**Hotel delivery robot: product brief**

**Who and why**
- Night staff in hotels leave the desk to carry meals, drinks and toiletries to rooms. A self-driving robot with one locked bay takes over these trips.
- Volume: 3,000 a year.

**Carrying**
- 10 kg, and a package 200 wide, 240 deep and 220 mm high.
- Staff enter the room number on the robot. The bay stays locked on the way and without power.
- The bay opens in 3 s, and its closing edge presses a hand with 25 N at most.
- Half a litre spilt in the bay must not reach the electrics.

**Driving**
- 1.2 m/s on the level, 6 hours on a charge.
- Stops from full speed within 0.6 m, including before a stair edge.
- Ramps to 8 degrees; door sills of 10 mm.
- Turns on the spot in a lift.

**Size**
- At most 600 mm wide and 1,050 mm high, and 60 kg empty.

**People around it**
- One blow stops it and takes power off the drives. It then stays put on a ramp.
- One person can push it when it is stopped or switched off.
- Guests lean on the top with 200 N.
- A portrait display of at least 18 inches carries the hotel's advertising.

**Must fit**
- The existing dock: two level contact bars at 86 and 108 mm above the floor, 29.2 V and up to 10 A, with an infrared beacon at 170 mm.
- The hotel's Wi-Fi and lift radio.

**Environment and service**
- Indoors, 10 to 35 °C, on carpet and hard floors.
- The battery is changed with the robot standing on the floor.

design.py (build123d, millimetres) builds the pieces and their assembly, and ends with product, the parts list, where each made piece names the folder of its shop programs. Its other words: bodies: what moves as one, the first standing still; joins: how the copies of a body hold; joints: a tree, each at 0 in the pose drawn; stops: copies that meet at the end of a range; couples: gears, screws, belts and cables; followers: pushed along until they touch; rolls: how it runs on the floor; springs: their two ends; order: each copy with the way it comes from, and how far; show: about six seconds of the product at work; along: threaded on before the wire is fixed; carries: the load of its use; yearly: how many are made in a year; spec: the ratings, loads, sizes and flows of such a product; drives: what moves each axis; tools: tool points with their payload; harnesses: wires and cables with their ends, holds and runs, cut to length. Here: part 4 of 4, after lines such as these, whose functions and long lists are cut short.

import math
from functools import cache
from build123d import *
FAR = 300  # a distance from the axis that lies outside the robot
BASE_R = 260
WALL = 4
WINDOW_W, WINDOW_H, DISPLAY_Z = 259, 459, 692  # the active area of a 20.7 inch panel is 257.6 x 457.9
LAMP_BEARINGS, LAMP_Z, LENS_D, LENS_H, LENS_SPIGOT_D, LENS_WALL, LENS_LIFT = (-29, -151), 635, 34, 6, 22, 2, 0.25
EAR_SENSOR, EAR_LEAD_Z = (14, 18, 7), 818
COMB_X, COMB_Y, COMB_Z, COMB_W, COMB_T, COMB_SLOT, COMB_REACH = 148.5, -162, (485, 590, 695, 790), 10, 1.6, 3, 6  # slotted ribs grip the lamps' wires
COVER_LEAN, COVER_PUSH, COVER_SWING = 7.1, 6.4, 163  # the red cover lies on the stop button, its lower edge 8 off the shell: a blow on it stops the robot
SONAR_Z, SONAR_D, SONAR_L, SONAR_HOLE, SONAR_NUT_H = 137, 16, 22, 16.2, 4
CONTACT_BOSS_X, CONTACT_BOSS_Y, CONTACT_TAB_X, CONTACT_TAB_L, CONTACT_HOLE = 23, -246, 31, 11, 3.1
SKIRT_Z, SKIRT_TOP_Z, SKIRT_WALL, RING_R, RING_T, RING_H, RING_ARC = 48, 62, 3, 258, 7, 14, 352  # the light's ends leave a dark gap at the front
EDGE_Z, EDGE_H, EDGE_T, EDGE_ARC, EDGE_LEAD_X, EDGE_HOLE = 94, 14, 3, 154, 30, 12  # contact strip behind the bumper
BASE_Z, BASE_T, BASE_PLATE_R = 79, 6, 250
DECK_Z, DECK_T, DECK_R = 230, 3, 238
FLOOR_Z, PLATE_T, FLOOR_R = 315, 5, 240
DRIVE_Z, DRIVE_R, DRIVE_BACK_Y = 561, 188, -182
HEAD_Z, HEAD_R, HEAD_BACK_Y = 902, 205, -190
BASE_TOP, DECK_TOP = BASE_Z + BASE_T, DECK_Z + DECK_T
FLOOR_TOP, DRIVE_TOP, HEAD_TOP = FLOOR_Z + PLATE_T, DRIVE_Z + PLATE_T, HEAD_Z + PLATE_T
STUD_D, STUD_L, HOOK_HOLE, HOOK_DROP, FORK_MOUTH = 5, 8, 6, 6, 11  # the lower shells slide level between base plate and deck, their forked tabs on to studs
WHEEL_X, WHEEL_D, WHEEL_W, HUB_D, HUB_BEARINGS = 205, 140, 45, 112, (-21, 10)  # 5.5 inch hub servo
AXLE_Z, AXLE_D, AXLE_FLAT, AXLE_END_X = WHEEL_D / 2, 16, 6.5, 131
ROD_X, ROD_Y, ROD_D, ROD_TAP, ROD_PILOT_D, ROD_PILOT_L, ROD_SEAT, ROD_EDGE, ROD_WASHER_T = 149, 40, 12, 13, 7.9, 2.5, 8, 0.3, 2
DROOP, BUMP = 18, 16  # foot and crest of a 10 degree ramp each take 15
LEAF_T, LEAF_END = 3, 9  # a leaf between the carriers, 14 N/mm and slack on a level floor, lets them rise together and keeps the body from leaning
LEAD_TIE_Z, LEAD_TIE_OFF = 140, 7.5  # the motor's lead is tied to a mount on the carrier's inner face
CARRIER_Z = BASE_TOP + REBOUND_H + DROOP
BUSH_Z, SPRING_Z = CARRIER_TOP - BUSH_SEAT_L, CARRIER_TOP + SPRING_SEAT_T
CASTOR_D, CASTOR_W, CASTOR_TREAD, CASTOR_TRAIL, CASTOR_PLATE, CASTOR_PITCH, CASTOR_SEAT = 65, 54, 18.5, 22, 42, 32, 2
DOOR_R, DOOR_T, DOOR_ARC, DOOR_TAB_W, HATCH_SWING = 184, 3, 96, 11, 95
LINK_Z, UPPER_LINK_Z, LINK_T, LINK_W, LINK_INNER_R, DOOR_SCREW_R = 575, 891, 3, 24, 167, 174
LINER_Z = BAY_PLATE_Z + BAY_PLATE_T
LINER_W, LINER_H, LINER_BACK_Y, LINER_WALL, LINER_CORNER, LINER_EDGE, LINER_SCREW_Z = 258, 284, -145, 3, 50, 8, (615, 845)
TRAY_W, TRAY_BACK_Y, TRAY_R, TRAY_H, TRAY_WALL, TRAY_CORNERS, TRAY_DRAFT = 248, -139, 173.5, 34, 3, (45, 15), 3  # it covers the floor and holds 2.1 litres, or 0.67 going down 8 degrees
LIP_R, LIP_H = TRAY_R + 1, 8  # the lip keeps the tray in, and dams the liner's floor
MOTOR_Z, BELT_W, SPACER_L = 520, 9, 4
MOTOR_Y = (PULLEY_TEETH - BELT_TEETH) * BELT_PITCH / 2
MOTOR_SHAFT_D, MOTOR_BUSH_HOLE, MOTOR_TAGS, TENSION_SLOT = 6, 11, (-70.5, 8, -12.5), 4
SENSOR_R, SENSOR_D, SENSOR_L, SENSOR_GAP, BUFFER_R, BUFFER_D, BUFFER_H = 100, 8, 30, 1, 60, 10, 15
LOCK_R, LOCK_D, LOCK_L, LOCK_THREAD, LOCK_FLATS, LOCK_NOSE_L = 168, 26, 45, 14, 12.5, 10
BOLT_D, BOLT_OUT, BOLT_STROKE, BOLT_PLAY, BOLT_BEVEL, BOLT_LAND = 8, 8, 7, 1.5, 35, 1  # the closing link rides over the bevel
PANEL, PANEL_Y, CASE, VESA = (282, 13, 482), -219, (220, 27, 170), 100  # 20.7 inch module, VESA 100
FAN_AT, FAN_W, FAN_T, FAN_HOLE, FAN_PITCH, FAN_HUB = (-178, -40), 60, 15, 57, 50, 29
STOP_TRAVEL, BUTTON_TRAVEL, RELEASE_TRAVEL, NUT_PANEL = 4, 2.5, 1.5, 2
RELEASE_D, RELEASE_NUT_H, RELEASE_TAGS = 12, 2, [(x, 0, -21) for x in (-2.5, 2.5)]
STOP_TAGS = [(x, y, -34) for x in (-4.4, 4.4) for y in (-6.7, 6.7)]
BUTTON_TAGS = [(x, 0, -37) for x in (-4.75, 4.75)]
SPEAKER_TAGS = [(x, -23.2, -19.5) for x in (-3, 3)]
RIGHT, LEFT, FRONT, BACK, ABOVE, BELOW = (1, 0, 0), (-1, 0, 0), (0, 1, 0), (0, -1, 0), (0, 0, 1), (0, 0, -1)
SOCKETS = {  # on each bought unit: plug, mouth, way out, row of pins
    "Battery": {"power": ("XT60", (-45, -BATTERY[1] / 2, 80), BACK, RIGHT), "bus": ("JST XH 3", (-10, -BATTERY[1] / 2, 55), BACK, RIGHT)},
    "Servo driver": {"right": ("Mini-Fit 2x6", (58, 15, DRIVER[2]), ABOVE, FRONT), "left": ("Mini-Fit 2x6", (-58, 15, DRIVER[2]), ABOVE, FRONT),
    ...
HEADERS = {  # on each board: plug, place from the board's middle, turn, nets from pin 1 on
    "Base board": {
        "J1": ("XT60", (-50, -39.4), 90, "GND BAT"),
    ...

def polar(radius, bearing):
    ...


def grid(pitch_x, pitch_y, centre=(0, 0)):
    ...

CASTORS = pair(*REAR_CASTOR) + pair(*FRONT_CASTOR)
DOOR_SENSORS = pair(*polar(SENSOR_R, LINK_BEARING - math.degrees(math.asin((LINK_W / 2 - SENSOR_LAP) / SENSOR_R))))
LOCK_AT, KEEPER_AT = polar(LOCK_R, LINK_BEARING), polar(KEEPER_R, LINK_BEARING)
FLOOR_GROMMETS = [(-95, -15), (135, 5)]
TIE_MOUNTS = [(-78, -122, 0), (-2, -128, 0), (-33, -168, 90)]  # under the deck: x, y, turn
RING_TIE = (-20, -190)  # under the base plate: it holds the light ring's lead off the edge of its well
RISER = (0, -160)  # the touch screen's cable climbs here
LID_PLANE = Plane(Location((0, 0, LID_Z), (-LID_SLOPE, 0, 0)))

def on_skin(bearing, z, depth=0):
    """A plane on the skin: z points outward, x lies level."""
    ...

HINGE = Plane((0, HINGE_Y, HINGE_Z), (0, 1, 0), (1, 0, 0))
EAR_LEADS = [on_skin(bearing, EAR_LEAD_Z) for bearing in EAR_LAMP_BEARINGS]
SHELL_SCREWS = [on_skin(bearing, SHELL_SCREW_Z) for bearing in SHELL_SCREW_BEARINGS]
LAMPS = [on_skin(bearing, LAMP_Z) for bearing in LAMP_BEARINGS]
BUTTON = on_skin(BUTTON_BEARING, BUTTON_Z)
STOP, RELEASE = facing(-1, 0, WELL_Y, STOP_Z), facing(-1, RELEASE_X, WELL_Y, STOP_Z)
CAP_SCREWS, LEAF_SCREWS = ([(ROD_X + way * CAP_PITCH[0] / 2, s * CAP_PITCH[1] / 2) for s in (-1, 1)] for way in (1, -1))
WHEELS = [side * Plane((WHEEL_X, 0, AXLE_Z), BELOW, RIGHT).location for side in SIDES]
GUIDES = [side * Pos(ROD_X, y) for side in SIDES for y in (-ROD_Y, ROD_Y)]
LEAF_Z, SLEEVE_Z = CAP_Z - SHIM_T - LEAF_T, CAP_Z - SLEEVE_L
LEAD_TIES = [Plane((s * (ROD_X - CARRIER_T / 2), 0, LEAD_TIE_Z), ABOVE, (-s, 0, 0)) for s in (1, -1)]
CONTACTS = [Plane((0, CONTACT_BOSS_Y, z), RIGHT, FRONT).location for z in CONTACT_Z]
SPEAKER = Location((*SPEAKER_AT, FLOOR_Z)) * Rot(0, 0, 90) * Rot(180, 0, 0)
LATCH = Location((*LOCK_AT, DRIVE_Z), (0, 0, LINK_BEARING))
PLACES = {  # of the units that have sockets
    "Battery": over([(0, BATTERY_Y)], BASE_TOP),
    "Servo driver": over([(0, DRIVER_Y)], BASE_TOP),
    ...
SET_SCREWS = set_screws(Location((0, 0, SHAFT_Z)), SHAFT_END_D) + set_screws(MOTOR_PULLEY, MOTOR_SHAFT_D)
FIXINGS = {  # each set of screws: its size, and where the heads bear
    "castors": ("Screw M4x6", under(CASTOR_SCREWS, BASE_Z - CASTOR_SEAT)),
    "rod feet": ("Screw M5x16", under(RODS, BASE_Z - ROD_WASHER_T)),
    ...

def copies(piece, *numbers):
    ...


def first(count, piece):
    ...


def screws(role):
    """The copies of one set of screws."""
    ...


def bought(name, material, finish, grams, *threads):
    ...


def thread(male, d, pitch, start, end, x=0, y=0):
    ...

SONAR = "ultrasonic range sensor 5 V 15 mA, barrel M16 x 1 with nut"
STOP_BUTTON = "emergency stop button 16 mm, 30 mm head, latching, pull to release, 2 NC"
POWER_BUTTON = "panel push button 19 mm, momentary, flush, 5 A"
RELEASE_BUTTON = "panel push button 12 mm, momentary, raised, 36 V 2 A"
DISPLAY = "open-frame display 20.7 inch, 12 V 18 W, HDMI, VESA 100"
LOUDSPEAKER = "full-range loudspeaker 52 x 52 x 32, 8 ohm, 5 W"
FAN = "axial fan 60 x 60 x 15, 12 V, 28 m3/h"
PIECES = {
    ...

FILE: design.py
    "Sonar": bought(SONAR, "abs", "#8a8c92 plastic", 9, thread(True, SONAR_D, 1, 0, -SONAR_L / 2)),
    "Sonar nut": bought(SONAR, "pa6", "black plastic", 0.5, thread(False, SONAR_D, 1, 0, SONAR_NUT_H)),
    "Dock receiver": bought("infrared docking receiver with three eyes, 5 V 20 mA, open collector", "abs", "black plastic", 25),
    "Door sensor": bought("inductive proximity sensor M8 x 30, 10-30 V, NPN, 2 mm", "stainless steel 303", "stainless steel", 12, thread(True, SENSOR_D, 1, 0, -SENSOR_L)),
    "Safety edge": bought("ribbon switch 14 x 3, self-adhesive, 30 V 1 A, with 8k2 end resistor", "pvc", "yellow plastic", 45),
    "Light ring": bought("LED neon strip 7 x 14, blue, 24-30 V 8 W, 1.6 m", "pvc", "#1e46ff plastic", 190),
    "LED disc": bought("LED lamp disc 16 mm, 12 V 0.5 W, JST ZH socket", "aluminium", "white plastic", 2),
    "Display panel": bought(DISPLAY, "glass", "#ccd6ee plastic", 1950),
    "Display case": bought(DISPLAY, "steel", "zinc steel", 900, *({"male": False, "d": 4, "pitch": 0.7, "from": [x, CASE[1], z], "to": [x, CASE[1] - 8, z]} for x, z in grid(VESA, VESA))),
    "Display glass": bought("toughened glass 279 x 479 x 3", "glass", "clear", 1000),
    "Glass tape": bought("double-sided acrylic foam tape 9 x 1, 1.5 m from the roll", "foam", "grey plastic", 10),
    "Touch screen": bought("touch screen 7 inch with cover glass, 5 V 3 W, USB-C", "glass", "#1b2230 plastic", 290),
    "Speaker frame": bought(LOUDSPEAKER, "zinc steel", "zinc steel", 67),
    "Speaker magnet": bought(LOUDSPEAKER, "hard ferrite", "black ferrite", 37),
    "Speaker cone": bought(LOUDSPEAKER, "paper", "black paper", 1.4) | {"flexible": True},
    "Speaker terminals": bought(LOUDSPEAKER, "tinned brass on fibre board", "tin", 0.4),
    "Fan frame": bought(FAN, "pbt, glass-filled", "black plastic", 24.4),
    "Fan rotor": bought(FAN, "pbt, glass-filled", "dark grey plastic", 16.8),
    "Stop button body": bought(STOP_BUTTON, "pa6", "black plastic", 5, thread(True, 16, 1, -9.5, -0.5)),
    "Stop button head": bought(STOP_BUTTON, "pa6", "red plastic", 6),
    "Stop button nut": bought(STOP_BUTTON, "pa6", "grey plastic", 1.5, thread(False, 16, 1, -5.9, -NUT_PANEL)),
    "Stop button contacts": bought(STOP_BUTTON, "pa6", "grey plastic", 5),
    "Power button body": bought(POWER_BUTTON, "stainless steel 304", "stainless steel", 21.6, thread(True, 19, 1, 0, -16)),
    "Power button cap": bought(POWER_BUTTON, "stainless steel 304", "stainless steel", 3.6),
    "Power button nut": bought(POWER_BUTTON, "nickel brass", "nickel", 4.2, thread(False, 19, 1, -NUT_PANEL, -5)),
    "Release button body": bought(RELEASE_BUTTON, "nickel brass", "nickel", 6, thread(True, RELEASE_D, 0.75, 0, -11)),
    "Release button cap": bought(RELEASE_BUTTON, "nickel brass", "nickel", 1.5),
    "Release button nut": bought(RELEASE_BUTTON, "nickel brass", "nickel", 1, thread(False, RELEASE_D, 0.75, 0, RELEASE_NUT_H)),
    "Deck grommet": bought("rubber grommet for a 30 mm hole, 30 x 24, 3 mm panel", "rubber", "black rubber", 3.1),
    "Plate grommet": bought("rubber grommet for a 30 mm hole, 30 x 24, 5 mm panel", "rubber", "black rubber", 3.7),
    "Tie mount": bought("self-adhesive cable tie mount 19 x 19", "pa6", "white plastic", 0.7),
    "Board standoff": bought("male-female hexagon standoff M3 x 10 + 6, 5.5 across flats, brass", "brass", "brass", 2.23, thread(True, 3, 0.5, 0, -6), thread(False, 3, 0.5, 10, 4)),
    "Bay standoff": bought("male-female hexagon standoff M4 x 20 + 8, 7 across flats, brass", "brass", "brass", 7.21, thread(True, 4, 0.7, 0, -8), thread(False, 4, 0.7, 20, 12)),
    "Apron standoff": bought("male-female hexagon standoff M4 x 60 + 8, 7 across flats, brass", "brass", "brass", 21.6, thread(True, 4, 0.7, 0, -8), thread(False, 4, 0.7, 60, 52)),
    "Slot nut": bought("T-slot nut for profile, slot 5, M4, drop-in with ball, steel", "mild steel", "zinc steel", 2.4, thread(False, 4, 0.7, 0.8, -3.7)),
    "Pivot screw": bought("shoulder screw 6 x 16, M5, ISO 7379, 12.9", "alloy steel 12.9", "blackened steel", 7.3, thread(True, 5, 0.8, -2.4, -9.5)),
    "Washer": bought("large or penny washer ISO7093 M5, 15 x 1, zinc steel", "steel", "zinc steel", 1.2),
    "Rod washer": bought("thick washer DIN 7349 M5, 15 x 2, zinc steel", "steel", "zinc steel", 2.4),
    "Display washer": bought("large or penny washer ISO7093 M4, 12 x 1, zinc steel", "steel", "zinc steel", 0.8),
    "Stud": {"bought": "STUD M5x8"},
    "Floor stud": {"bought": "STUD M5x12"},
    "Magnet": {"bought": "MAGNET 8x3"},
    "Pivot nut": {"bought": "ISO7040 M5"},
    "Sensor nut": {"bought": "ISO4035 M8x1"},
    "Hinge pin": {"bought": "ISO2338 2x24"},
    "Cap screw M5x20": {"bought": "ISO4762 M5x20"},
    "Cap screw M5x25": {"bought": "ISO4762 M5x25"},
    "Cap screw M5x30": {"bought": "ISO4762 M5x30"},
    "Shell screw M4x8": {"bought": "ISO7380 M4x8", "finish": "#f4f5f8 paint"},
    "Sunk screw M4x10": {"bought": "ISO10642 M4x10"},
    **{f"Screw {size}": {"bought": f"ISO7380 {size}"} for size in ("M3x6", "M4x6", "M4x8", "M4x12", "M4x20", "M4x25", "M5x8", "M5x12", "M5x16")},
    "Set screw M5x10": {"bought": "ISO4026 M5x10"},
    **{f"Tapping screw {size}": {"bought": f"TAPPING {size}"} for size in ("2.9x9.5", "4.2x45")},
}
PIECES["Drive plate"]["threads"] = [thread(False, SENSOR_D, 1, 0, PLATE_T, x, y) for x, y in DOOR_SENSORS]


# ======== What moves, and what is joined

HANDS = [(1, "right", 1), (2, "left", -1)]  # number of the copy, name of the side, sign of x
CAPS = {"right": "Axle cap-1", "left": "Long axle cap-1"}
LEAF_MOUNTS = {"right": ["Leaf shim-1"], "left": ["Leaf keeper-1", *first(2, "Slide pad"), *first(4, "Leaf sleeve"), *screws("leaf keeper")]}
BODIES = {
    "frame": ["Base plate-1"],
    **{f"{side} carrier": [f"Wheel carrier-{k}", CAPS[side], *LEAF_MOUNTS[side], f"Hub stator-{k}", f"Hub brake-{k}", f"Tie mount-{k + 3}",
                           *(name for piece in ("Hub bearing", "Bush spacer", "Spring seat") for name in copies(piece, 2 * k - 1, 2 * k)),
                           *copies("Guide bush", *range(4 * k - 3, 4 * k + 1)), *screws(f"{side} cap"), *screws(f"{side} leaf")] for k, side, _ in HANDS},
    **{f"{side} wheel": [f"Hub rotor-{k}", f"Tyre-{k}"] for k, side, _ in HANDS},
    **{f"castor {k}": [f"Castor hood-{k}"] for k in range(1, 5)},
    **{f"castor {k} {side} wheel": [f"Castor {side} wheel-{k}"] for k in range(1, 5) for _, side, _ in HANDS},
    "hatch": ["Hatch door-1", "Lower link-1", "Upper link-1", "Hatch shaft-1", "Spacer-1", "Hatch pulley-1", "Washer-1", "Pivot screw-1", "Pivot nut-1",
              *first(2, "Bearing inner ring"), *first(2, "Set screw M5x10"), *screws("link"), *screws("door foot"), *screws("door head")],
    "hatch motor": ["Hatch motor shaft-1", "Motor pulley-1", *copies("Set screw M5x10", 3, 4)],
    "lock": ["Lock bolt-1"],
    "stop cover": ["Stop cover-1"],
    "stop button": ["Stop button head-1"],
    "power button": ["Power button cap-1"],
    "release button": ["Release button cap-1"],
    "fan": ["Fan rotor-1"],
}


def joint(name, kind, on, at, axis, moves=None, **words):
    return {"name": name, "type": kind, "on": on, "moves": moves or name, "at": list(at), "axis": list(axis), **words}


JOINTS = [
    *[joint(f"{side} suspension", "slide", "frame", (s * ROD_X, 0, CARRIER_Z), ABOVE, f"{side} carrier", range=[-DROOP, BUMP]) for _, side, s in HANDS],
    *[joint(f"{side} wheel", "hinge", f"{side} carrier", (s * WHEEL_X, 0, AXLE_Z), LEFT) for _, side, s in HANDS],
    *[joint(f"castor {k}", "hinge", "frame", (x, y, BASE_Z), ABOVE) for k, (x, y) in enumerate(CASTORS, 1)],
    *[joint(f"castor {k} {side} wheel", "hinge", f"castor {k}", (x, y - CASTOR_TRAIL, CASTOR_D / 2), LEFT) for k, (x, y) in enumerate(CASTORS, 1) for _, side, _ in HANDS],
    joint("hatch", "hinge", "frame", (0, 0, DRIVE_Z), ABOVE, range=[0, HATCH_SWING], after={"lock": BOLT_STROKE}),
    joint("lock", "slide", "frame", (*LOCK_AT, DRIVE_Z), BELOW, range=[0, BOLT_STROKE], holds_by=["Lock bolt-1", "Lock body-1"]),  # a spring inside the unit holds the bolt out
    joint("hatch motor", "hinge", "frame", (0, MOTOR_Y, MOTOR_Z), ABOVE),
    joint("stop cover", "hinge", "frame", HINGE.origin, LEFT, range=[-COVER_PUSH, COVER_SWING], holds_by="hand"),  # pushed in, it works the button; lifted, it bares the head for resetting
    joint("stop button", "slide", "frame", STOP.origin, -STOP.z_dir, range=[0, STOP_TRAVEL]),
    joint("power button", "slide", "frame", BUTTON.origin, -BUTTON.z_dir, range=[0, BUTTON_TRAVEL]),
    joint("release button", "slide", "frame", RELEASE.origin, -RELEASE.z_dir, range=[0, RELEASE_TRAVEL]),
    joint("fan", "hinge", "frame", (*FAN_AT, FLOOR_TOP), ABOVE),
]
BASE_STUDS = copies("Floor stud", 9, 10, 11, 12)
JOINS = [
    *[[CAPS[side], f"Hub stator-{k}", "clamp"] for k, side, _ in HANDS],
    *[[f"{stop}-{k}", f"Guide rod-{k}", "press"] for stop in ("Rebound ring", "Bump stop") for k in range(1, 5)],
    *[[ring, "Bearing housing-1", "press"] for ring in first(2, "Bearing outer ring")],
    *[[ring, "Hatch shaft-1", "press"] for ring in first(2, "Bearing inner ring")],
    ["Pivot bush-1", "Head plate-1", "press"],
    *[[stud, "Deck-1", "press"] for stud in first(4, "Stud")],
    *[[stud, "Floor plate-1", "press"] for stud in first(8, "Floor stud")],
    *[[stud, "Base plate-1", "press"] for stud in BASE_STUDS],
    *[[f"Magnet-{k + 4}", f"Magnet-{k}", "magnet"] for k in range(1, 5)],
    ["Spill tray-1", "Bay liner-1", "rests"],
    *[[piece, base, "glue"] for base, pieces in {
        "Upper back shell-1": ["Glass tape-1", "Hinge pin-1", *first(2, "Lamp lens"), *copies("LED disc", 3, 4)],
        "Upper front shell-1": ["Hatch surround-1", "Camera window-1"],
        "Lower back shell-1": ["Dock window-1"],
        "Lower front shell-1": ["Safety edge-1", "Bumper-1"],
        "Deck-1": first(3, "Tie mount"),
        **{f"Wheel carrier-{k}": [f"Tie mount-{k + 3}"] for k in (1, 2)},
        "Base plate-1": ["Tie mount-6"],
        "Bay liner-1": ["Bay lip-1"],
        **{f"Ear window-{k}": [f"Ear sensor-{k}"] for k in range(1, 5)},
        "Glass tape-1": ["Display glass-1"],
        "Battery strap-1": ["Battery pad-1"],
        "Battery strap-2": ["Battery pad-2"],
        "Lid-1": ["Touch screen-1", *first(4, "Magnet")],
        "Top insert-1": copies("Magnet", 5, 6, 7, 8),
        "Light ring-1": first(2, "Skirt"),
        "Lamp lens-1": ["LED disc-1"],
        "Lamp lens-2": ["LED disc-2"],
        "Right ear-1": ["Ear pane-1", *copies("Ear window", 1, 2)],
        "Left ear-1": ["Ear pane-2", *copies("Ear window", 3, 4)]}.items() for piece in pieces],
]


# ======== Order of assembly

def put(pieces, way=None, travel=30):
    step = {"put": [pieces] if isinstance(pieces, str) else pieces}
    return step if way is None else step | {"from": list(way), "travel": travel}


def fix(role):
    return put(screws(role), Plane(FIXINGS[role][1][0]).z_dir, float(FIXINGS[role][0].split("x")[-1]) + 2)


def tighten(*numbers):
    return [put(f"Set screw M5x10-{k}", Plane(SET_SCREWS[k - 1]).z_dir, 50) for k in numbers]


def hook_on(shell, way):
    return put(shell) | {"path": [[0, 0, HOOK_DROP], [0, way * FAR, 0]]}


def group(name, *steps):
    return {"group": name, "steps": list(steps)}


def wheel_steps(k, side):
    return [group(f"{side} wheel", put(f"Wheel carrier-{k}"), put(copies("Guide bush", 4 * k - 3, 4 * k - 1), ABOVE, 80), put(copies("Bush spacer", 2 * k - 1, 2 * k), ABOVE, 50),
                  put(copies("Guide bush", 4 * k - 2, 4 * k), ABOVE, 40), put(f"Tie mount-{k + 3}", LEAD_TIES[k - 1].z_dir),
                  put([f"Hub stator-{k}", f"Hub brake-{k}", f"Hub rotor-{k}", f"Tyre-{k}", *copies("Hub bearing", 2 * k - 1, 2 * k)], BELOW, 90), put(CAPS[side], BELOW, 70), fix(f"{side} cap")),
            put(f"@{side} wheel", ABOVE, 240)]


def lamp_steps(k, side, s):
    """The ear's lamp and sensors are plugged on to the loom as they go on."""
    ear, out = f"{side.title()} ear-1", LAMPS[k - 1].z_dir
    return [put(f"Lamp lens-{k}", out), put(f"LED disc-{k}", -out), put(f"LED disc-{k + 2}", (s, 0, 0)),
            group(f"{side} ear", put(ear), put([f"Ear pane-{k}", *copies("Ear window", 2 * k - 1, 2 * k)], (-s, 0, 0), 50), put(copies("Ear sensor", 2 * k - 1, 2 * k), (-s, 0, 0), 50)),
            put(f"@{side} ear", (s, 0, 0)), fix(f"{side} ear")]


def drop_steps(k, side):
    return [group(f"{side} drop sensor", put(f"Drop bracket-{k}"), put(f"Drop sensor-{k + 3}", Plane(PLACES["Drop sensor"][k + 2]).z_dir), fix(f"drop sensor {k + 3}")),
            put(f"@{side} drop sensor", ABOVE)]


ORDER = [  # on a stand that leaves the underside free
    put("Base plate-1"), put(BASE_STUDS, BELOW), put("Tie mount-6", BELOW), put(first(4, "Base post"), ABOVE), fix("base post feet"), put(first(4, "Shell bracket"), ABOVE), fix("shell brackets"),
    put([f"Castor {part}-{k}" for part in ("mount", "hood", "left wheel", "right wheel") for k in range(1, 5)], BELOW),
    *[put(screws("castors")[row::4] + screws("castors")[row + 1::4]) | {"path": [[0, 0, -7], [0, way * CASTOR_D, 0]]} for row, way in ((0, -1), (2, 1))],
    put(first(4, "Guide rod"), ABOVE), put(first(4, "Rebound ring"), ABOVE, 150),
    *wheel_steps(1, "right"), *wheel_steps(2, "left"),
    put(first(4, "Rod washer"), BELOW), fix("rod feet"),  # the carriers line the rods up before they are tightened
    put(["Slide pad-2", "Leaf shim-1"], BELOW, 60), put(first(4, "Leaf sleeve"), BELOW, 60),  # the base lies underside up for the leaf, its carriers on blocks
    put("Roll leaf-1", BELOW, 60), put("Slide pad-1", BELOW, 60), put("Leaf keeper-1", BELOW, 60),
    fix("leaf keeper"), fix("left leaf"), fix("right leaf"),  # the sleeves line the leaf up before its right end is clamped
    put(first(4, "Spring seat"), ABOVE, 60), put(first(4, "Bump stop"), ABOVE, 80), put(first(4, "Spring"), ABOVE, 90),
    put(copies("Buffer", 3, 4, 5, 6), ABOVE), put("Battery-1", ABOVE, 150),
    *[step for k in (1, 2) for step in (group(f"strap {k}", put(f"Battery strap-{k}"), put(f"Battery pad-{k}", BELOW, 120)), put(f"@strap {k}", ABOVE, 150))], fix("straps"),
    put("Servo driver-1", ABOVE, 150), fix("driver"), put(first(3, "Drop sensor"), ABOVE), fix("drop sensors"),
    group("deck", put("Deck-1"), put(first(4, "Stud"), ABOVE), put(first(4, "Deck grommet"), ABOVE), put(first(4, "Gap post"), ABOVE), fix("gap post feet"), put("Lidar-1", ABOVE), fix("lidar"),
          put(first(3, "Tie mount"), BELOW), put(first(6, "Board standoff"), ABOVE), put("Base board-1", ABOVE), fix("base board")),
    put("@deck", ABOVE), put(copies("Rod washer", 5, 6, 7, 8), ABOVE), fix("rod heads"), fix("base post heads"),
    put(first(4, "Apron standoff"), ABOVE), put("Lidar apron-1", ABOVE), fix("apron"),
    group("body",
          put("Drive plate-1"), put("Plate grommet-3", ABOVE),
          group("spindle", put("Bearing housing-1"), put(["Bearing inner ring-1", "Bearing outer ring-1"], ABOVE), put(["Bearing inner ring-2", "Bearing outer ring-2"], ABOVE),
                put("Hatch shaft-1", ABOVE, 45), put("Spacer-1", BELOW), put("Hatch pulley-1", BELOW), *tighten(1, 2)),
          put("@spindle", BELOW), fix("housing"),
          group("hatch drive", put("Motor bracket-1"), put(["Hatch gearbox-1", "Hatch motor-1", "Hatch motor tags-1", "Hatch motor shaft-1"], BELOW), fix("hatch motor"),
                put("Motor pulley-1", ABOVE, 40), *tighten(3, 4)),
          put("@hatch drive", BELOW, 50), put("Belt-1") | {"in_place": "threaded"}, fix("motor bracket"),  # the belt is looped on slack, then drawn tight in the slots
          put(first(2, "Door sensor"), BELOW), put(first(2, "Sensor nut"), BELOW), put(first(2, "Buffer"), ABOVE),
          put(["Lock body-1", "Lock bolt-1"], BELOW), put("Lock nut-1", ABOVE),
          put(first(4, "Mid post"), BELOW), fix("mid post heads"),
          put("Lower link-1", ABOVE), put("Washer-1", ABOVE), fix("link"),
          put(first(4, "Bay standoff"), ABOVE), group("bay plate", put("Bay plate-1"), put("Link keeper-1", BELOW), fix("keeper")), put("@bay plate", ABOVE), fix("bay plate"),
          put(first(2, "Rear upright") + first(2, "Side upright"), ABOVE), fix("upright feet"),
          put(copies("Slot nut", 1, 3), ABOVE, FAR), put(copies("Slot nut", 2, 4), ABOVE, 70),
          put(["Display case-1", "Display panel-1"], BACK), put(first(4, "Display washer"), FRONT), fix("display"),
          put("Bay liner-1", FRONT, 360), fix("liner"), put("Bay lip-1", FRONT, 70), put("Spill tray-1") | {"path": [[0, 0, LIP_H + 2], [0, 330, 0]]},
          group("head", put("Head plate-1"), put("Plate grommet-4", ABOVE), put("Pivot bush-1", ABOVE), put("Pivot screw-1", ABOVE), put("Upper link-1", BELOW), put("Pivot nut-1", BELOW)),
          put("@head", ABOVE, 60), fix("upright heads"),
          put("Hatch door-1", FRONT, 100), fix("door foot"), fix("door head"), put("Drip gutter-1", BELOW), fix("gutter"),
          group("floor", put("Floor plate-1"), put(first(8, "Floor stud"), BELOW), put(first(2, "Plate grommet"), ABOVE),
                *drop_steps(1, "right"), *drop_steps(2, "left"), fix("drop brackets"),
                put([f"Speaker {part}-1" for part in ("frame", "magnet", "cone", "terminals")], BELOW, 40), fix("speaker"),
                put(["Fan frame-1", "Fan rotor-1"], ABOVE), fix("fan"),
                group("camera", put("Camera bracket-1"), put("Depth camera-1", FRONT), fix("camera")), put("@camera", ABOVE), fix("camera bracket"),
                put(copies("Board standoff", 7, 8, 9, 10), ABOVE), put("Body board-1", ABOVE), fix("body board"), put("Computer-1", ABOVE), fix("computer")),
          put("@floor", BELOW, 170), fix("mid post feet")),
    put("@body", ABOVE, 60),
    *[put(screws("gap post heads")[k::2]) | {"path": [[0, 0, 18], [way * FAR, 0, 0]]} for k, way in ((0, -1), (1, 1))],  # in from the body's open sides
    group("back", put("Upper back shell-1"), put("Ear hanger-1", LEFT), put("Ear hanger-2", RIGHT), put("Glass tape-1", FRONT, 240), put("Display glass-1", FRONT, 240),
          *lamp_steps(*HANDS[0]), *lamp_steps(*HANDS[1]),
          put(["Release button body-1", "Release button cap-1"], BACK, 60), put("Release button nut-1", FRONT),
          put(["Stop button body-1", "Stop button head-1"], BACK, 60), put("Stop button nut-1", FRONT), put("Stop button contacts-1", FRONT),
          put(["Power button body-1", "Power button cap-1"], BUTTON.z_dir, 45), put("Power button nut-1", -BUTTON.z_dir, 45),
          put("Stop cover-1", BACK), put("Hinge pin-1", RIGHT)),
    hook_on("@back", -1), fix("back shell head"), fix("hangers"),
    group("front", put("Upper front shell-1"), put("Hatch surround-1", FRONT, 100), put("Camera window-1", FRONT)),
    hook_on("@front", 1), fix("front shell head"),
    put("Lid-1", ABOVE, 50), fix("lid"), put("Touch screen-1", LID_PLANE.z_dir), put(first(4, "Magnet"), LID_PLANE.z_dir),
    group("insert", put("Top insert-1"), put(copies("Magnet", 5, 6, 7, 8), -LID_PLANE.z_dir)), put("@insert", LID_PLANE.z_dir),
    group("skirt", put("Light ring-1"), put(first(2, "Skirt"), BELOW)), put("@skirt", BELOW, 80), fix("skirts"),
    group("lower front", put("Lower front shell-1"), put("Safety edge-1", FRONT), put("Sonar-1", FRONT), put("Sonar nut-1", BACK), put("Bumper-1", FRONT)),
    put("@lower front", FRONT, FAR), *[put(screw, seat.z_dir, 10) for screw, seat in zip(screws("lower front"), SHELL_SCREWS[:2])],
    group("lower back", put("Lower back shell-1"), put("Dock window-1", BACK), put("Sonar-2", BACK), put("Sonar nut-2", FRONT), put(first(2, "Charge contact"), FRONT), fix("contacts"),
          put("Dock receiver-1", FRONT), fix("dock receiver")),
    put("@lower back", BACK, FAR), *[put(screw, seat.z_dir, 10) for screw, seat in zip(screws("lower back"), SHELL_SCREWS[2:])],
]


# ======== Wiring
#
# Rail    Source                                  Volts  Limit       Load    Feeds (harness)
# BAT     battery (Battery)                       25.6   25 A        16 A    the fuses of DRIVE and SYS; its gauge reports by CAN (Battery bus)
# CHARGE  dock (Charge)                           29.2   10 A        6 A     BAT through an ideal diode: a flat or switched-off robot charges, and the contacts are dead off the dock
# DRIVE   relays K1 and K2 in series, 30 A each   25.6   20 A        13.1 A  servo driver (Drive power), 23 A for seconds; it runs both hub servos, lifts their brakes and reads
#                                                                            their encoders and Hall sensors (Right wheel, Left wheel); commands by CAN (Drive bus)
# SUPPLY  BAT through its fuse (Trunk)            25.6   5 A         3.9 A   the switch of SYS; behind 2 A the release button (Panel)
# RELEASE SUPPLY while that button is held        25.6   2 A         1 A     both hub brakes, through the driver's forced-release input (Trunk, Drive bus)
# SYS     transistor on the body board (Trunk)    25.6   5 A         2.9 A   both boards, computer (Computer power), light ring (Light ring)
# STOP_A  SYS through one contact of the stop     25.6   5 A         0.2 A   coil of K1 (Trunk), one quick-stop input of the driver (Drive bus); through a diode, hatch bridge and its motor (Hatch)
# STOP_B  SYS through its other contact           25.6   5 A         0.05 A  coils of K2 and of the precharge relay K3 (Trunk), the other quick-stop input (Drive bus)
# +12V    converter on the body board             12     3 A         2.3 A   display (Display power); behind 1 A fan (Fan), lamps and ear sensors (Right lamps, Left lamps),
#                                                                            door sensors and lock (Hatch), the drop sensors that look ahead (Right lookout, Left lookout)
# +5VS    converter on the base board             5      0.5 A       0.14 A  sonars, docking receiver, drop sensors (Rear sensors, Front sensors, Left drop sensor)
# USB     three ports of the computer             5      0.9 A each          lidar 0.5 A (Lidar), depth camera 0.4 A (Camera), touch screen 0.6 A (Touch screen)
# The stop is of category 1. Either contact makes the driver brake at 1.8 m/s2, with 5 N m a wheel at most, and drops its own relay 0.8 to 1.5 s later, with no software.
# The hatch bridge dies at once; the computer stays on, and the relays close again only when the controller arms them.
# Without DRIVE the phases lie open, and springs close the hub brakes, which park the robot on a ramp. In travel the driver holds them off at half their voltage.
# While the release button is held, a stopped or switched-off robot is pushed by hand.
# The power button wakes SYS, and the body board holds it. Held for 3 s, or at a tenth of the charge, the computer shuts down first; that tenth is left for the brakes.
# The leads to the lower shells end in plugs, and are long enough to be plugged in with the shell 120 off.
# The CAN bus ends in the terminators of the computer and the battery.
# The frame meets ground at one point, the metal case of the computer.

def header(board, ref, **words):
    return {"board": f"{board}-1", "ref": ref, "keyed": f"label {ref}", **words}


def end(copy, by, place, at, out, row=RIGHT, **words):
    """A wire's end on a unit that stands at place; at, out and row are in the unit's own frame."""
    mouth = Plane(place * Plane(at, row, out).location)
    return {"on": copy, "by": by, "at": list(mouth.origin), "out": list(mouth.z_dir), "row": list(mouth.x_dir), **words}


def socket(unit, name="data", k=1, **words):
    plug, *mouth = SOCKETS[unit][name]
    return end(f"{unit}-{k}", plug, PLACES[unit][k - 1], *mouth, keyed=f"label {unit} {k} {name}", **words)


def tags(copy, place, points, out):
    """Solder tags, numbered as they are listed."""
    middle = sum(map(Vector, points), Vector()) / len(points)
    return end(copy, "solder", place, middle, out, Vector(points[1]) - points[0], pins={str(k): list((place * Pos(p)).position) for k, p in enumerate(points, 1)})


def fork(at, along):
    return {"at": list(at), "along": list(along)}


def tie(copy, at, along=ABOVE):
    return {"tie": copy, **fork(at, along)}


def tape(copy, at, along):
    return {"by": "tape", "on": copy, **fork(at, along)}


def deck_tie(k, half):
    x, y, turn = TIE_MOUNTS[k - 1]
    return tie(f"Tie mount-{k}", (x, y, DECK_Z - 4 - half), (*polar(-1, turn), 0))


def deck_tape(x, y, along):
    return tape("Deck-1", (x, y, DECK_Z - 2.2), along)


def shell_tape(bearing, z, half):
    spot = on_skin(bearing, z, WALL + half)
    return tape("Upper back shell-1", spot.origin, spot.x_dir)


def loom(name, laid, board, ref, gauge, cores, ends, runs, holds=None, **plug):
    """A harness from a board's header. cores: where each pin goes, its colour and its amps."""
    wires = [[net, f"board.{pin}", to, f"{gauge} {colour}", amps] for pin, (net, (to, colour, amps)) in enumerate(zip(HEADERS[board][ref][3].split(), cores), 1)]
    return {"name": name, "after": laid, "ends": {"board": header(board, ref, **plug), **ends}, "holds": holds or {}, "runs": runs, "wires": wires}


def pins(to, colours, amps):
    return [(f"{to}.{pin}", colour, amps) for pin, colour in enumerate(colours.split(), 1)]


def lead(name, after, kind, d, amps, port, far, via, holds=None):
    """A ready-made cable from the computer."""
    return {"name": name, "after": after, "ends": {"computer": port, "unit": far}, "holds": holds or {}, "runs": [["computer", *via, "unit"]],
            "cables": [{"kind": kind, "d": d, "from": "computer", "to": "unit", "amps": amps}]}


def wheel_loom(k, side, s):
    """Leaves the hollow axle and rides with the carrier through the base plate's well; the arch from carrier to post takes the suspension's travel."""
    cores = [(net, f"AWG18 silicone {colour}", 6.3) for net, colour in zip("UVW", ("yellow", "green", "blue"))]
    cores += [(net, f"AWG26 silicone {colour}", 0.05) for net, colour in zip("+5V GND A B HALL_U HALL_V HALL_W".split(), "red black white grey yellow green blue".split())]
    cores += [("BRAKE+", "AWG26 silicone orange", 0.5), ("BRAKE-", "AWG26 silicone brown", 0.5)]
    return {"name": f"{side.title()} wheel", "after": screws("driver")[0],
            "ends": {"motor": end(f"Hub stator-{k}", "lead", WHEELS[k - 1], (0, 0, AXLE_END_X - WHEEL_X), BELOW), "driver": socket("Servo driver", side, fitted_in_place=True)},
            "holds": {"carrier": tie(f"Tie mount-{k + 3}", LEAD_TIES[k - 1].offset(LEAD_TIE_OFF).origin), "post": tie(f"Base post-{3 - k}", (s * 126, -115, 165))},
            "runs": [{"via": ["motor", 90, [s * 110, 0, 92], "carrier"], "cover": "braid"}, {"via": ["carrier", 185, [s * 126, -60, 212], "post"], "cover": "braid"},
                     ["post", 120, [s * 110, -114, 138], [s * 76, -112, 158], "driver"]],
            "wires": [[f"{side.upper()}_{net}", f"motor.{pin}", f"driver.{pin}", wire, amps] for pin, (net, wire, amps) in enumerate(cores, 1)]}


def lamp_loom(k, side, s):
    """Pressed into the back shell's combs on the bench, with its small plugs through the holes for the ear."""
    def bearing(degrees):
        return s * degrees - 90
    lamps = {"lamp": socket("LED disc", "power", k, after=f"@{side} ear"), "ear": socket("LED disc", "power", k + 2)}
    sensors = {name: socket("Ear sensor", k=n) for name, n in zip(("aft", "fore")[::s], (2 * k - 1, 2 * k))}
    outside, inside = (EAR_LEADS[k - 1].offset(d) for d in (3, -2 * WALL))
    return loom(f"{side.title()} lamps", "Display glass-1", "Body board", f"J{5 + k}", "AWG26",
                pins("lamp", "red black", 0.05) + pins("ear", "red blue", 0.05) + pins("aft", "brown white black", 0.02) + pins("fore", "brown grey black", 0.02), lamps | sensors,
                [{"via": ["board", 225, [s * 80, -120, 375], [s * 135, -155, 390], "comb 1"], "cover": "ties"}, ["comb 1", 110, "comb 2", 80, "by lamp", 24, "lamp"],
                 ["comb 2", 110, "comb 3", 100, "comb 4", 100, [s * 147, -150, 828], [s * 149, -134, 838], "shoulder", 62, "by ear"], ["by ear", 68, "ear"],
                 ["by ear", 70, [s * 194, -32, 826], [s * 195, -16, EAR_LEAD_Z], list(inside.origin), "fork"], ["fork", 60, [s * 228, 0, 795], "aft"], ["fork", 65, [s * 228, 2, 838], "fore"]],
                {**{f"comb {n}": {"by": "Upper back shell-1", **fork((s * COMB_X, COMB_Y, z), ABOVE)} for n, z in enumerate(COMB_Z, 1)}, "fork": fork(outside.origin, outside.z_dir),
                 "by lamp": shell_tape(bearing(55), LAMP_Z, 1.5), "shoulder": shell_tape(bearing(58), 838, 2.5), "by ear": shell_tape(bearing(74), 838, 2.5)},
                after="@back")

def lookout_loom(k, side, s):
    return loom(f"{side.title()} lookout", screws("computer")[0], "Body board", f"J{8 + k}", "AWG26", pins("sensor", "red white black", 0.03), {"sensor": socket("Drop sensor", k=k + 3)},
                [["board", 85, [s * 25, -30, 345], "near", 115, [s * 96, 25, 323], "far", 100, [s * 90, 135, 352], "sensor"]],
                {"near": tape("Floor plate-1", (s * 60, -8, FLOOR_TOP + 1.5), (s, 0.6, 0)), "far": tape("Floor plate-1", (s * 99, 85, FLOOR_TOP + 1.5), FRONT)})


def drop_run(s):
    """From the deck down a front post to the drop sensor beside it."""
    return ["deck", 90, "post", 130, [s * 126, 138, 135], [s * 134, 178, 125], "drop"]


DECK_ON, FLOOR_ON = screws("base post heads")[0], screws("mid post feet")[0]
RING_PLUG, RING_LEAD_BEARING = [0, -195, BASE_Z - 7], -96  # under the base plate, where the skirt is unplugged
EDGE_PLUG = [EDGE_LEAD_X, 215, BASE_TOP + 7]  # on the contact strip's tail, behind the lower front shell
HARNESSES = [
    *[wheel_loom(*hand) for hand in HANDS],
    loom("Battery", DECK_ON, "Base board", "J1", "AWG12 silicone", pins("pack", "black red", 16), {"pack": socket("Battery", "power", after="@lower front")},  # plugged in last, before the back is shut
         [["board", 165, [-48, -98, 298], [-43, -125, 255], [-46, -124, 226], "deck", 125, [-92, -120, 200], [-58, -105, 168], "pack"]], {"deck": deck_tie(1, 4.5)}),
    loom("Drive power", DECK_ON, "Base board", "J2", "AWG12 silicone", pins("driver", "black red", 13.1), {"driver": socket("Servo driver", "power")},
         [["board", 170, [32, -98, 298], [35, -127, 255], [32, -128, 226], "deck", 125, [-16, -130, 200], [20, -139, 160], "driver"]], {"deck": deck_tie(2, 4.5)}),
    {"name": "Battery bus", "after": screws("driver")[0], "ends": {"driver": socket("Servo driver", "bus out"), "pack": socket("Battery", "bus")},
     "runs": [{"via": ["driver", 105, [-10, -130, 143], "pack"], "cover": "twisted"}],
     "wires": [[net, f"driver.{pin}", f"pack.{pin}", f"AWG24 {colour}", 0.05] for pin, (net, colour) in enumerate((("CANH", "yellow"), ("CANL", "green"), ("GND", "black")), 1)]},
    loom("Drive bus", DECK_ON, "Base board", "J4", "AWG22", pins("driver", "yellow green black violet grey", 0.05) + [("driver.6", "white", 1)], {"driver": socket("Servo driver", "bus")},
         [{"via": ["board", 135, [46, -102, 277], [44, -125, 248], [48, -126, 224], "deck", 140, [92, -130, 205], [56, -147, 150], "driver"], "cover": "twisted"}], {"deck": deck_tape(76, -127, RIGHT)}),
    loom("Left drop sensor", DECK_ON, "Base board", "J7", "AWG26", pins("drop", "red white black", 0.03), {"drop": socket("Drop sensor")},
         [{"via": ["board", 150, [-90, 11, 278], [-112, 30, 248], [-113, 37, 223], "deck"], "cover": "sleeve"}, drop_run(-1)],
         {"deck": deck_tape(-116, 70, FRONT), "post": tie("Base post-3", (-128.5, 115, 165))}),
    loom("Charge", DECK_ON, "Base board", "J3", "AWG16", [("minus.1", "black", 6), ("plus.1", "red", 6)],
         {name: end(f"Charge contact-{k}", "spade 6.3", CONTACTS[k - 1], (-CONTACT_TAB_X, 0, CONTACT_TAB_L / 2), ABOVE, FRONT, after="@lower back") for k, name in ((1, "minus"), (2, "plus"))},
         [["board", 165, [-33, -104, 292], [-35, -134, 255], [-35, -137, 226], "deck", 130, [-45, -215, 195], "fork"], ["fork", 75, [-31, -205, 115], "plus"], ["fork", 95, [-31, -196, 105], "minus"]],
         {"deck": deck_tie(3, 2.9), "fork": fork((-31, -185, 150), BELOW)}),
    loom("Rear sensors", DECK_ON, "Base board", "J5", "AWG26", pins("sonar", "red yellow white black", 0.02) + pins("dock", "red blue black", 0.02) + pins("drop", "red white black", 0.03),
         {"sonar": socket("Sonar", k=2, after="@lower back"), "dock": socket("Dock receiver", after="@lower back"), "drop": socket("Drop sensor", k=3)},
         [{"via": ["board", 165, [58, -104, 284], [43, -135, 250], [42, -139, 224], "deck", 50, "fork"], "cover": "sleeve"}, ["fork", 140, [62, -180, 160], [45, -185, 140], "dock"],
          ["fork", 160, [30, -172, 135], [5, -180, 125], "sonar"], ["fork", 110, [24, -212, 135], "drop"]],
         {"deck": deck_tape(40, -166, BACK), "fork": fork((32, -190, 195), BELOW)}, fitted_in_place=True),
    loom("Front sensors", DECK_ON, "Base board", "J6", "AWG26", pins("sonar", "red yellow white black", 0.02) + pins("edge", "brown black", 0.01) + pins("drop", "red white black", 0.03),
         {"sonar": socket("Sonar", after="@lower front"), "drop": socket("Drop sensor", k=2),
          "edge": {"on": "Base plate-1", "by": "JST SM 2", "at": EDGE_PLUG, "out": list(BACK), "row": list(RIGHT), "mates": "Edge lead.plug"}},
         [{"via": ["board", 150, [90, 12, 278], [112, 30, 248], [111, 37, 223], "deck", 125, "rim", 90, "fork"], "cover": "sleeve"},
          ["fork", 130, [10, 195, 115], [-12, 192, 125], "sonar"], ["fork", 150, [62, 195, 130], [58, 182, 102], "edge"], drop_run(1)],
         {"deck": deck_tape(110, 72, FRONT), "rim": deck_tape(65, 180, (-1, 1, 0)), "fork": fork((25, 200, 165), BELOW), "post": tie("Base post-4", (128.5, 115, 165))}, fitted_in_place=True),
    {"name": "Edge lead", "after": "@lower front", "runs": [["plug", 34, "edge"]],
     "ends": {"plug": {"on": "Base plate-1", "by": "JST SM 2", "at": EDGE_PLUG, "out": list(FRONT), "row": list(RIGHT), "mates": "Front sensors.edge"},
              "edge": end("Safety edge-1", "lead", Location(), (EDGE_LEAD_X, math.sqrt(BASE_R ** 2 - EDGE_LEAD_X ** 2), EDGE_Z), BACK)},
     "wires": [["BUMP", "plug.1", "edge.1", "AWG26 brown", 0.01], ["GND", "plug.2", "edge.2", "AWG26 black", 0.01]]},
    loom("Light ring", DECK_ON, "Base board", "J8", "AWG24", pins("plug", "red black", 0.33),
         {"plug": {"on": "Base plate-1", "by": "JST SM 2", "at": RING_PLUG, "out": list(FRONT), "row": list(RIGHT), "mates": "Ring lead.plug"}},
         [{"via": ["board", 335, [-62, -108, 280], [-45, -135, 248], [-45, -137, 215], [-45, -165, 205], [-15, -205, 160], [-18, -208, 85], "plate"], "cover": "sleeve"}, ["plate", 55, [-9, -165, 72], "plug"]],
         {"plate": tie("Tie mount-6", (*RING_TIE, BASE_Z - 5.7), FRONT)}),
    {"name": "Ring lead", "after": "@skirt", "runs": [["plug", 55, [-18, -224, 70], "ring"]],
     "ends": {"plug": {"on": "Base plate-1", "by": "JST SM 2", "at": RING_PLUG, "out": list(BACK), "row": list(RIGHT), "mates": "Light ring.plug"},
              "ring": end("Light ring-1", "lead", Rot(0, 0, RING_LEAD_BEARING), (RING_R - RING_T, 0, SKIRT_TOP_Z + RING_H / 2), LEFT, FRONT)},
     "wires": [["RING+", "plug.1", "ring.1", "AWG24 red", 0.33], ["RING-", "plug.2", "ring.2", "AWG24 black", 0.33]]},
    loom("Hatch", FLOOR_ON, "Body board", "J5", "AWG24",
         pins("motor", "red black", 0.16) + pins("shut", "brown black blue", 0.01) + pins("open", "brown black blue", 0.01) + pins("lock", "red white", 0.33) + [("lock.3", "grey", 0.01), ("lock.4", "black", 0.01)],
         {"motor": tags("Hatch motor tags-1", Location((0, MOTOR_Y, MOTOR_Z)), [(MOTOR_TAGS[0], s * MOTOR_TAGS[1], MOTOR_TAGS[2]) for s in (-1, 1)], LEFT),
          "lock": end("Lock body-1", "lead", LATCH, (3 - LOCK_D / 2, 0, -LOCK_L), BELOW, FRONT),
          **{name: end(f"Door sensor-{k}", "lead", Location((*DOOR_SENSORS[k - 1], LINK_Z - SENSOR_GAP)), (0, 0, -SENSOR_L), BELOW) for k, name in ((1, "open"), (2, "shut"))}},
         [{"via": ["board", 120, "post"], "cover": "sleeve"}, ["post", 150, [70, -98, 486], "gearbox", 120, [-90, -106, 488], "motor"], ["post", 75, "post top", 110, "plate"],
          ["plate", 105, [80, 46, 522], "shut"], ["plate", 125, [100, 60, 550], "front post", 100, [108, 100, 478], "lock"],
          ["plate", 115, [50, 35, 555], "across", 115, [-65, 54, 522], "open"]],
         {"post": tie("Mid post-2", (107.5, -85, 440)), "post top": tie("Mid post-2", (107.8, -85, 510)), "gearbox": tape("Hatch gearbox-1", (-5, MOTOR_Y + 11, 493.5), LEFT),
          "plate": tape("Drive plate-1", (80, -10, 558.8), FRONT), "across": tape("Drive plate-1", (0, 45, 559.3), LEFT), "front post": tie("Mid post-4", (108.6, 85, 515), BELOW)}),
    loom("Computer power", FLOOR_ON, "Body board", "J2", "AWG22", [("computer.1", "red", 1), ("computer.2", "yellow", 0.05), ("computer.3", "black", 1), ("computer.4", "green", 0.05)],
         {"computer": socket("Computer", "power")}, [{"via": ["board", 100, [-43, -35, 374], "computer"], "cover": "twisted"}]),
    loom("Display power", FLOOR_ON, "Body board", "J3", "AWG20", pins("display", "red black", 1.5), {"display": socket("Display case", "power")},
         [["board", 155, [-60, -160, 400], "panel", 135, "display"]], {"panel": tape("Display panel-1", (-80, -204.2, 456), ABOVE)}),
    loom("Fan", FLOOR_ON, "Body board", "J8", "AWG26", pins("fan", "red black", 0.13),
         {"fan": end("Fan frame-1", "lead", Location((*FAN_AT, FLOOR_TOP)), (FAN_W / 2, 0, 3), RIGHT, FRONT)}, [["board", 130, [-75, -80, 360], [-112, -52, 332], "fan"]]),
    lead("Video", FLOOR_ON, "HDMI cable", 4.5, 0.05, socket("Computer", "display"), socket("Display case", "video"),
         [295, [25, -32, 378], [40, -70, 430], [72, -170, 455], "panel", 76], {"panel": tape("Display panel-1", (80, -203.5, 505), ABOVE)}),
    lead("Camera", FLOOR_ON, "USB cable", 3.5, 0.4, socket("Computer", "camera"), socket("Depth camera"), [120, [42, 192, 360]]),
    lead("Touch screen", screws("display")[0], "USB-C cable", 4, 0.6, socket("Computer", "touch", after=FLOOR_ON), socket("Touch screen"),
         [435, [-5, -25, 375], [-3, -90, 435], [0, -156, 490], [*RISER, DRIVE_TOP], "case", 400, [*RISER, HEAD_Z], [25, -135, 928], [30, -95, 925]],
         {"case": tape("Display case-1", (0, -176.8, DISPLAY_Z), ABOVE)}),
    {"name": "Loudspeaker", "after": FLOOR_ON, "ends": {"computer": socket("Computer", "audio"), "speaker": tags("Speaker terminals-1", SPEAKER, SPEAKER_TAGS, BACK)},
     "runs": [["computer", 135, [75, -15, 335], [120, -38, 335], "speaker"]],
     "wires": [["SPK+", "computer.1", "speaker.1", "AWG24 red", 0.6], ["SPK-", "computer.2", "speaker.2", "AWG24 black", 0.6]]},
    *[lookout_loom(*hand) for hand in HANDS],
    loom("Trunk", DECK_ON, "Base board", "J9", "AWG20",
         [(f"body.{pin}", *core) for pin, core in enumerate(zip("red orange violet yellow black white grey green".split(), (3.9, 0.5, 0.05, 0.05, 2.4, 1, 0.05, 0.05)), 1)],
         {"body": header("Body board", "J1", after="@body")},
         [{"via": ["board", 215, [-82, -36, 286], [*FLOOR_GROMMETS[0], FLOOR_Z], [-93, -18, 355], [-76, -40, 382], "body"], "cover": "twisted"}]),
    lead("Lidar", DECK_ON, "USB cable", 3.5, 0.5, socket("Computer", "lidar", after="@body"), socket("Lidar"),
         [290, [138, 35, 350], [*FLOOR_GROMMETS[1], FLOOR_TOP], [*FLOOR_GROMMETS[1], 290], [128, 50, 250], [105, 81, 238], "deck", 90], {"deck": tape("Deck-1", (60, 85, 235), LEFT)}),
    loom("Panel", "Power button nut-1", "Body board", "J4", "AWG22", pins("button", "blue black", 0.01) + pins("stop", "orange violet orange grey", 0.2) + pins("release", "red white", 1),
         {"button": tags("Power button body-1", BUTTON.location, BUTTON_TAGS, BELOW), "stop": tags("Stop button contacts-1", STOP.location, STOP_TAGS, BELOW),
          "release": tags("Release button body-1", RELEASE.location, RELEASE_TAGS, BELOW)},
         [["board", 65, "fork"], ["fork", 95, "stop"], ["fork", 105, "button"], ["fork", 100, "release"]], {"fork": fork((38, -95, 385), BACK)}, after="@back"),
    *[lamp_loom(*hand) for hand in HANDS],
]

product = {
    "name": "Hotel delivery robot",
    "yearly": 3000,
    "pieces": PIECES,
    "bodies": BODIES,
    "joins": JOINS,
    "joints": JOINTS,
    "stops": [*[{"joint": f"{side} suspension", "at": BUMP, "between": [f"Spring seat-{2 * k}", f"Bump stop-{2 * k}"]} for k, side, _ in HANDS],
              *[{"joint": f"{side} suspension", "at": -DROOP, "between": [f"Wheel carrier-{k}", f"Rebound ring-{2 * k}"]} for k, side, _ in HANDS],
              {"joint": "hatch", "at": 0, "between": ["Lower link-1", "Buffer-2"]},
              {"joint": "hatch", "at": HATCH_SWING, "between": ["Lower link-1", "Buffer-1"]}],
    "couples": [{"follows": "hatch motor", "drive": "hatch", "between": ["Motor pulley-1", "Hatch pulley-1"], "belt": "Belt-1"}],
    "followers": [{"joint": "stop button", "between": ["Stop button head-1", "Stop cover-1"], "toward": -1}],
    "springs": [*[{"copy": f"Spring-{k}", "from": ["frame", list((guide * Pos(0, 0, DECK_Z)).position)],
                   "to": ["right carrier" if k < 3 else "left carrier", list((guide * Pos(0, 0, SPRING_Z)).position)]} for k, guide in enumerate(GUIDES, 1)],
                {"copy": "Roll leaf-1", **{word: [f"{side} carrier", [s * (LEAF_SCREWS[0][0] + LEAF_END), 0, LEAF_Z + LEAF_T / 2]] for word, (_, side, s) in zip(("from", "to"), HANDS)}}],
    "drives": [*[{"joint": f"{side} wheel", "by": [f"Hub stator-{k}", f"Hub rotor-{k}"], "rated": 5, "peak": 9, "speed": 984, "brake": True} for k, side, _ in HANDS],  # 1.2 m/s
               {"joint": "hatch", "by": ["Hatch gearbox-1", "Hatch motor shaft-1"], "rated": 0.95, "peak": 1.05, "speed": 48, "brake": True},
               {"joint": "lock", "by": ["Lock body-1", "Lock bolt-1"], "rated": 2, "peak": 2, "speed": 100}],  # the bolt stands in a hole of the lower link while the door is shut
    "tools": [{"on": "Spill tray-1", "at": [0, 0, LINER_Z + LINER_WALL + TRAY_WALL], "payload_kg": 10}],
    "carries": [{"on": ["Spill tray-1"], "newtons": 100}],
    "rolls": {"along": list(FRONT), "wheels": [*[[f"{side} wheel", f"Tyre-{k}"] for k, side, _ in HANDS],
                                               *[[f"castor {k} {side} wheel", f"Castor {side} wheel-{k}"] for k in range(1, 5) for _, side, _ in HANDS]]},
    "harnesses": HARNESSES,
    "order": ORDER,
    "show": [{"light": True, "seconds": 0.3}, {"move": {"roll": 600}, "seconds": 1.5}, {"move": {"lock": BOLT_STROKE}, "seconds": 0.2}, {"move": {"hatch": HATCH_SWING}, "seconds": 2.2},
             {"move": {"hatch": 0}, "seconds": 2.2}, {"move": {"lock": 0}, "seconds": 0.2}, {"move": {"roll": 0}, "seconds": 1.5}],
    "spec": {"size": [529, 530, 954], "grams": 53000, "volts": 25.6, "run_hours": 6},
}
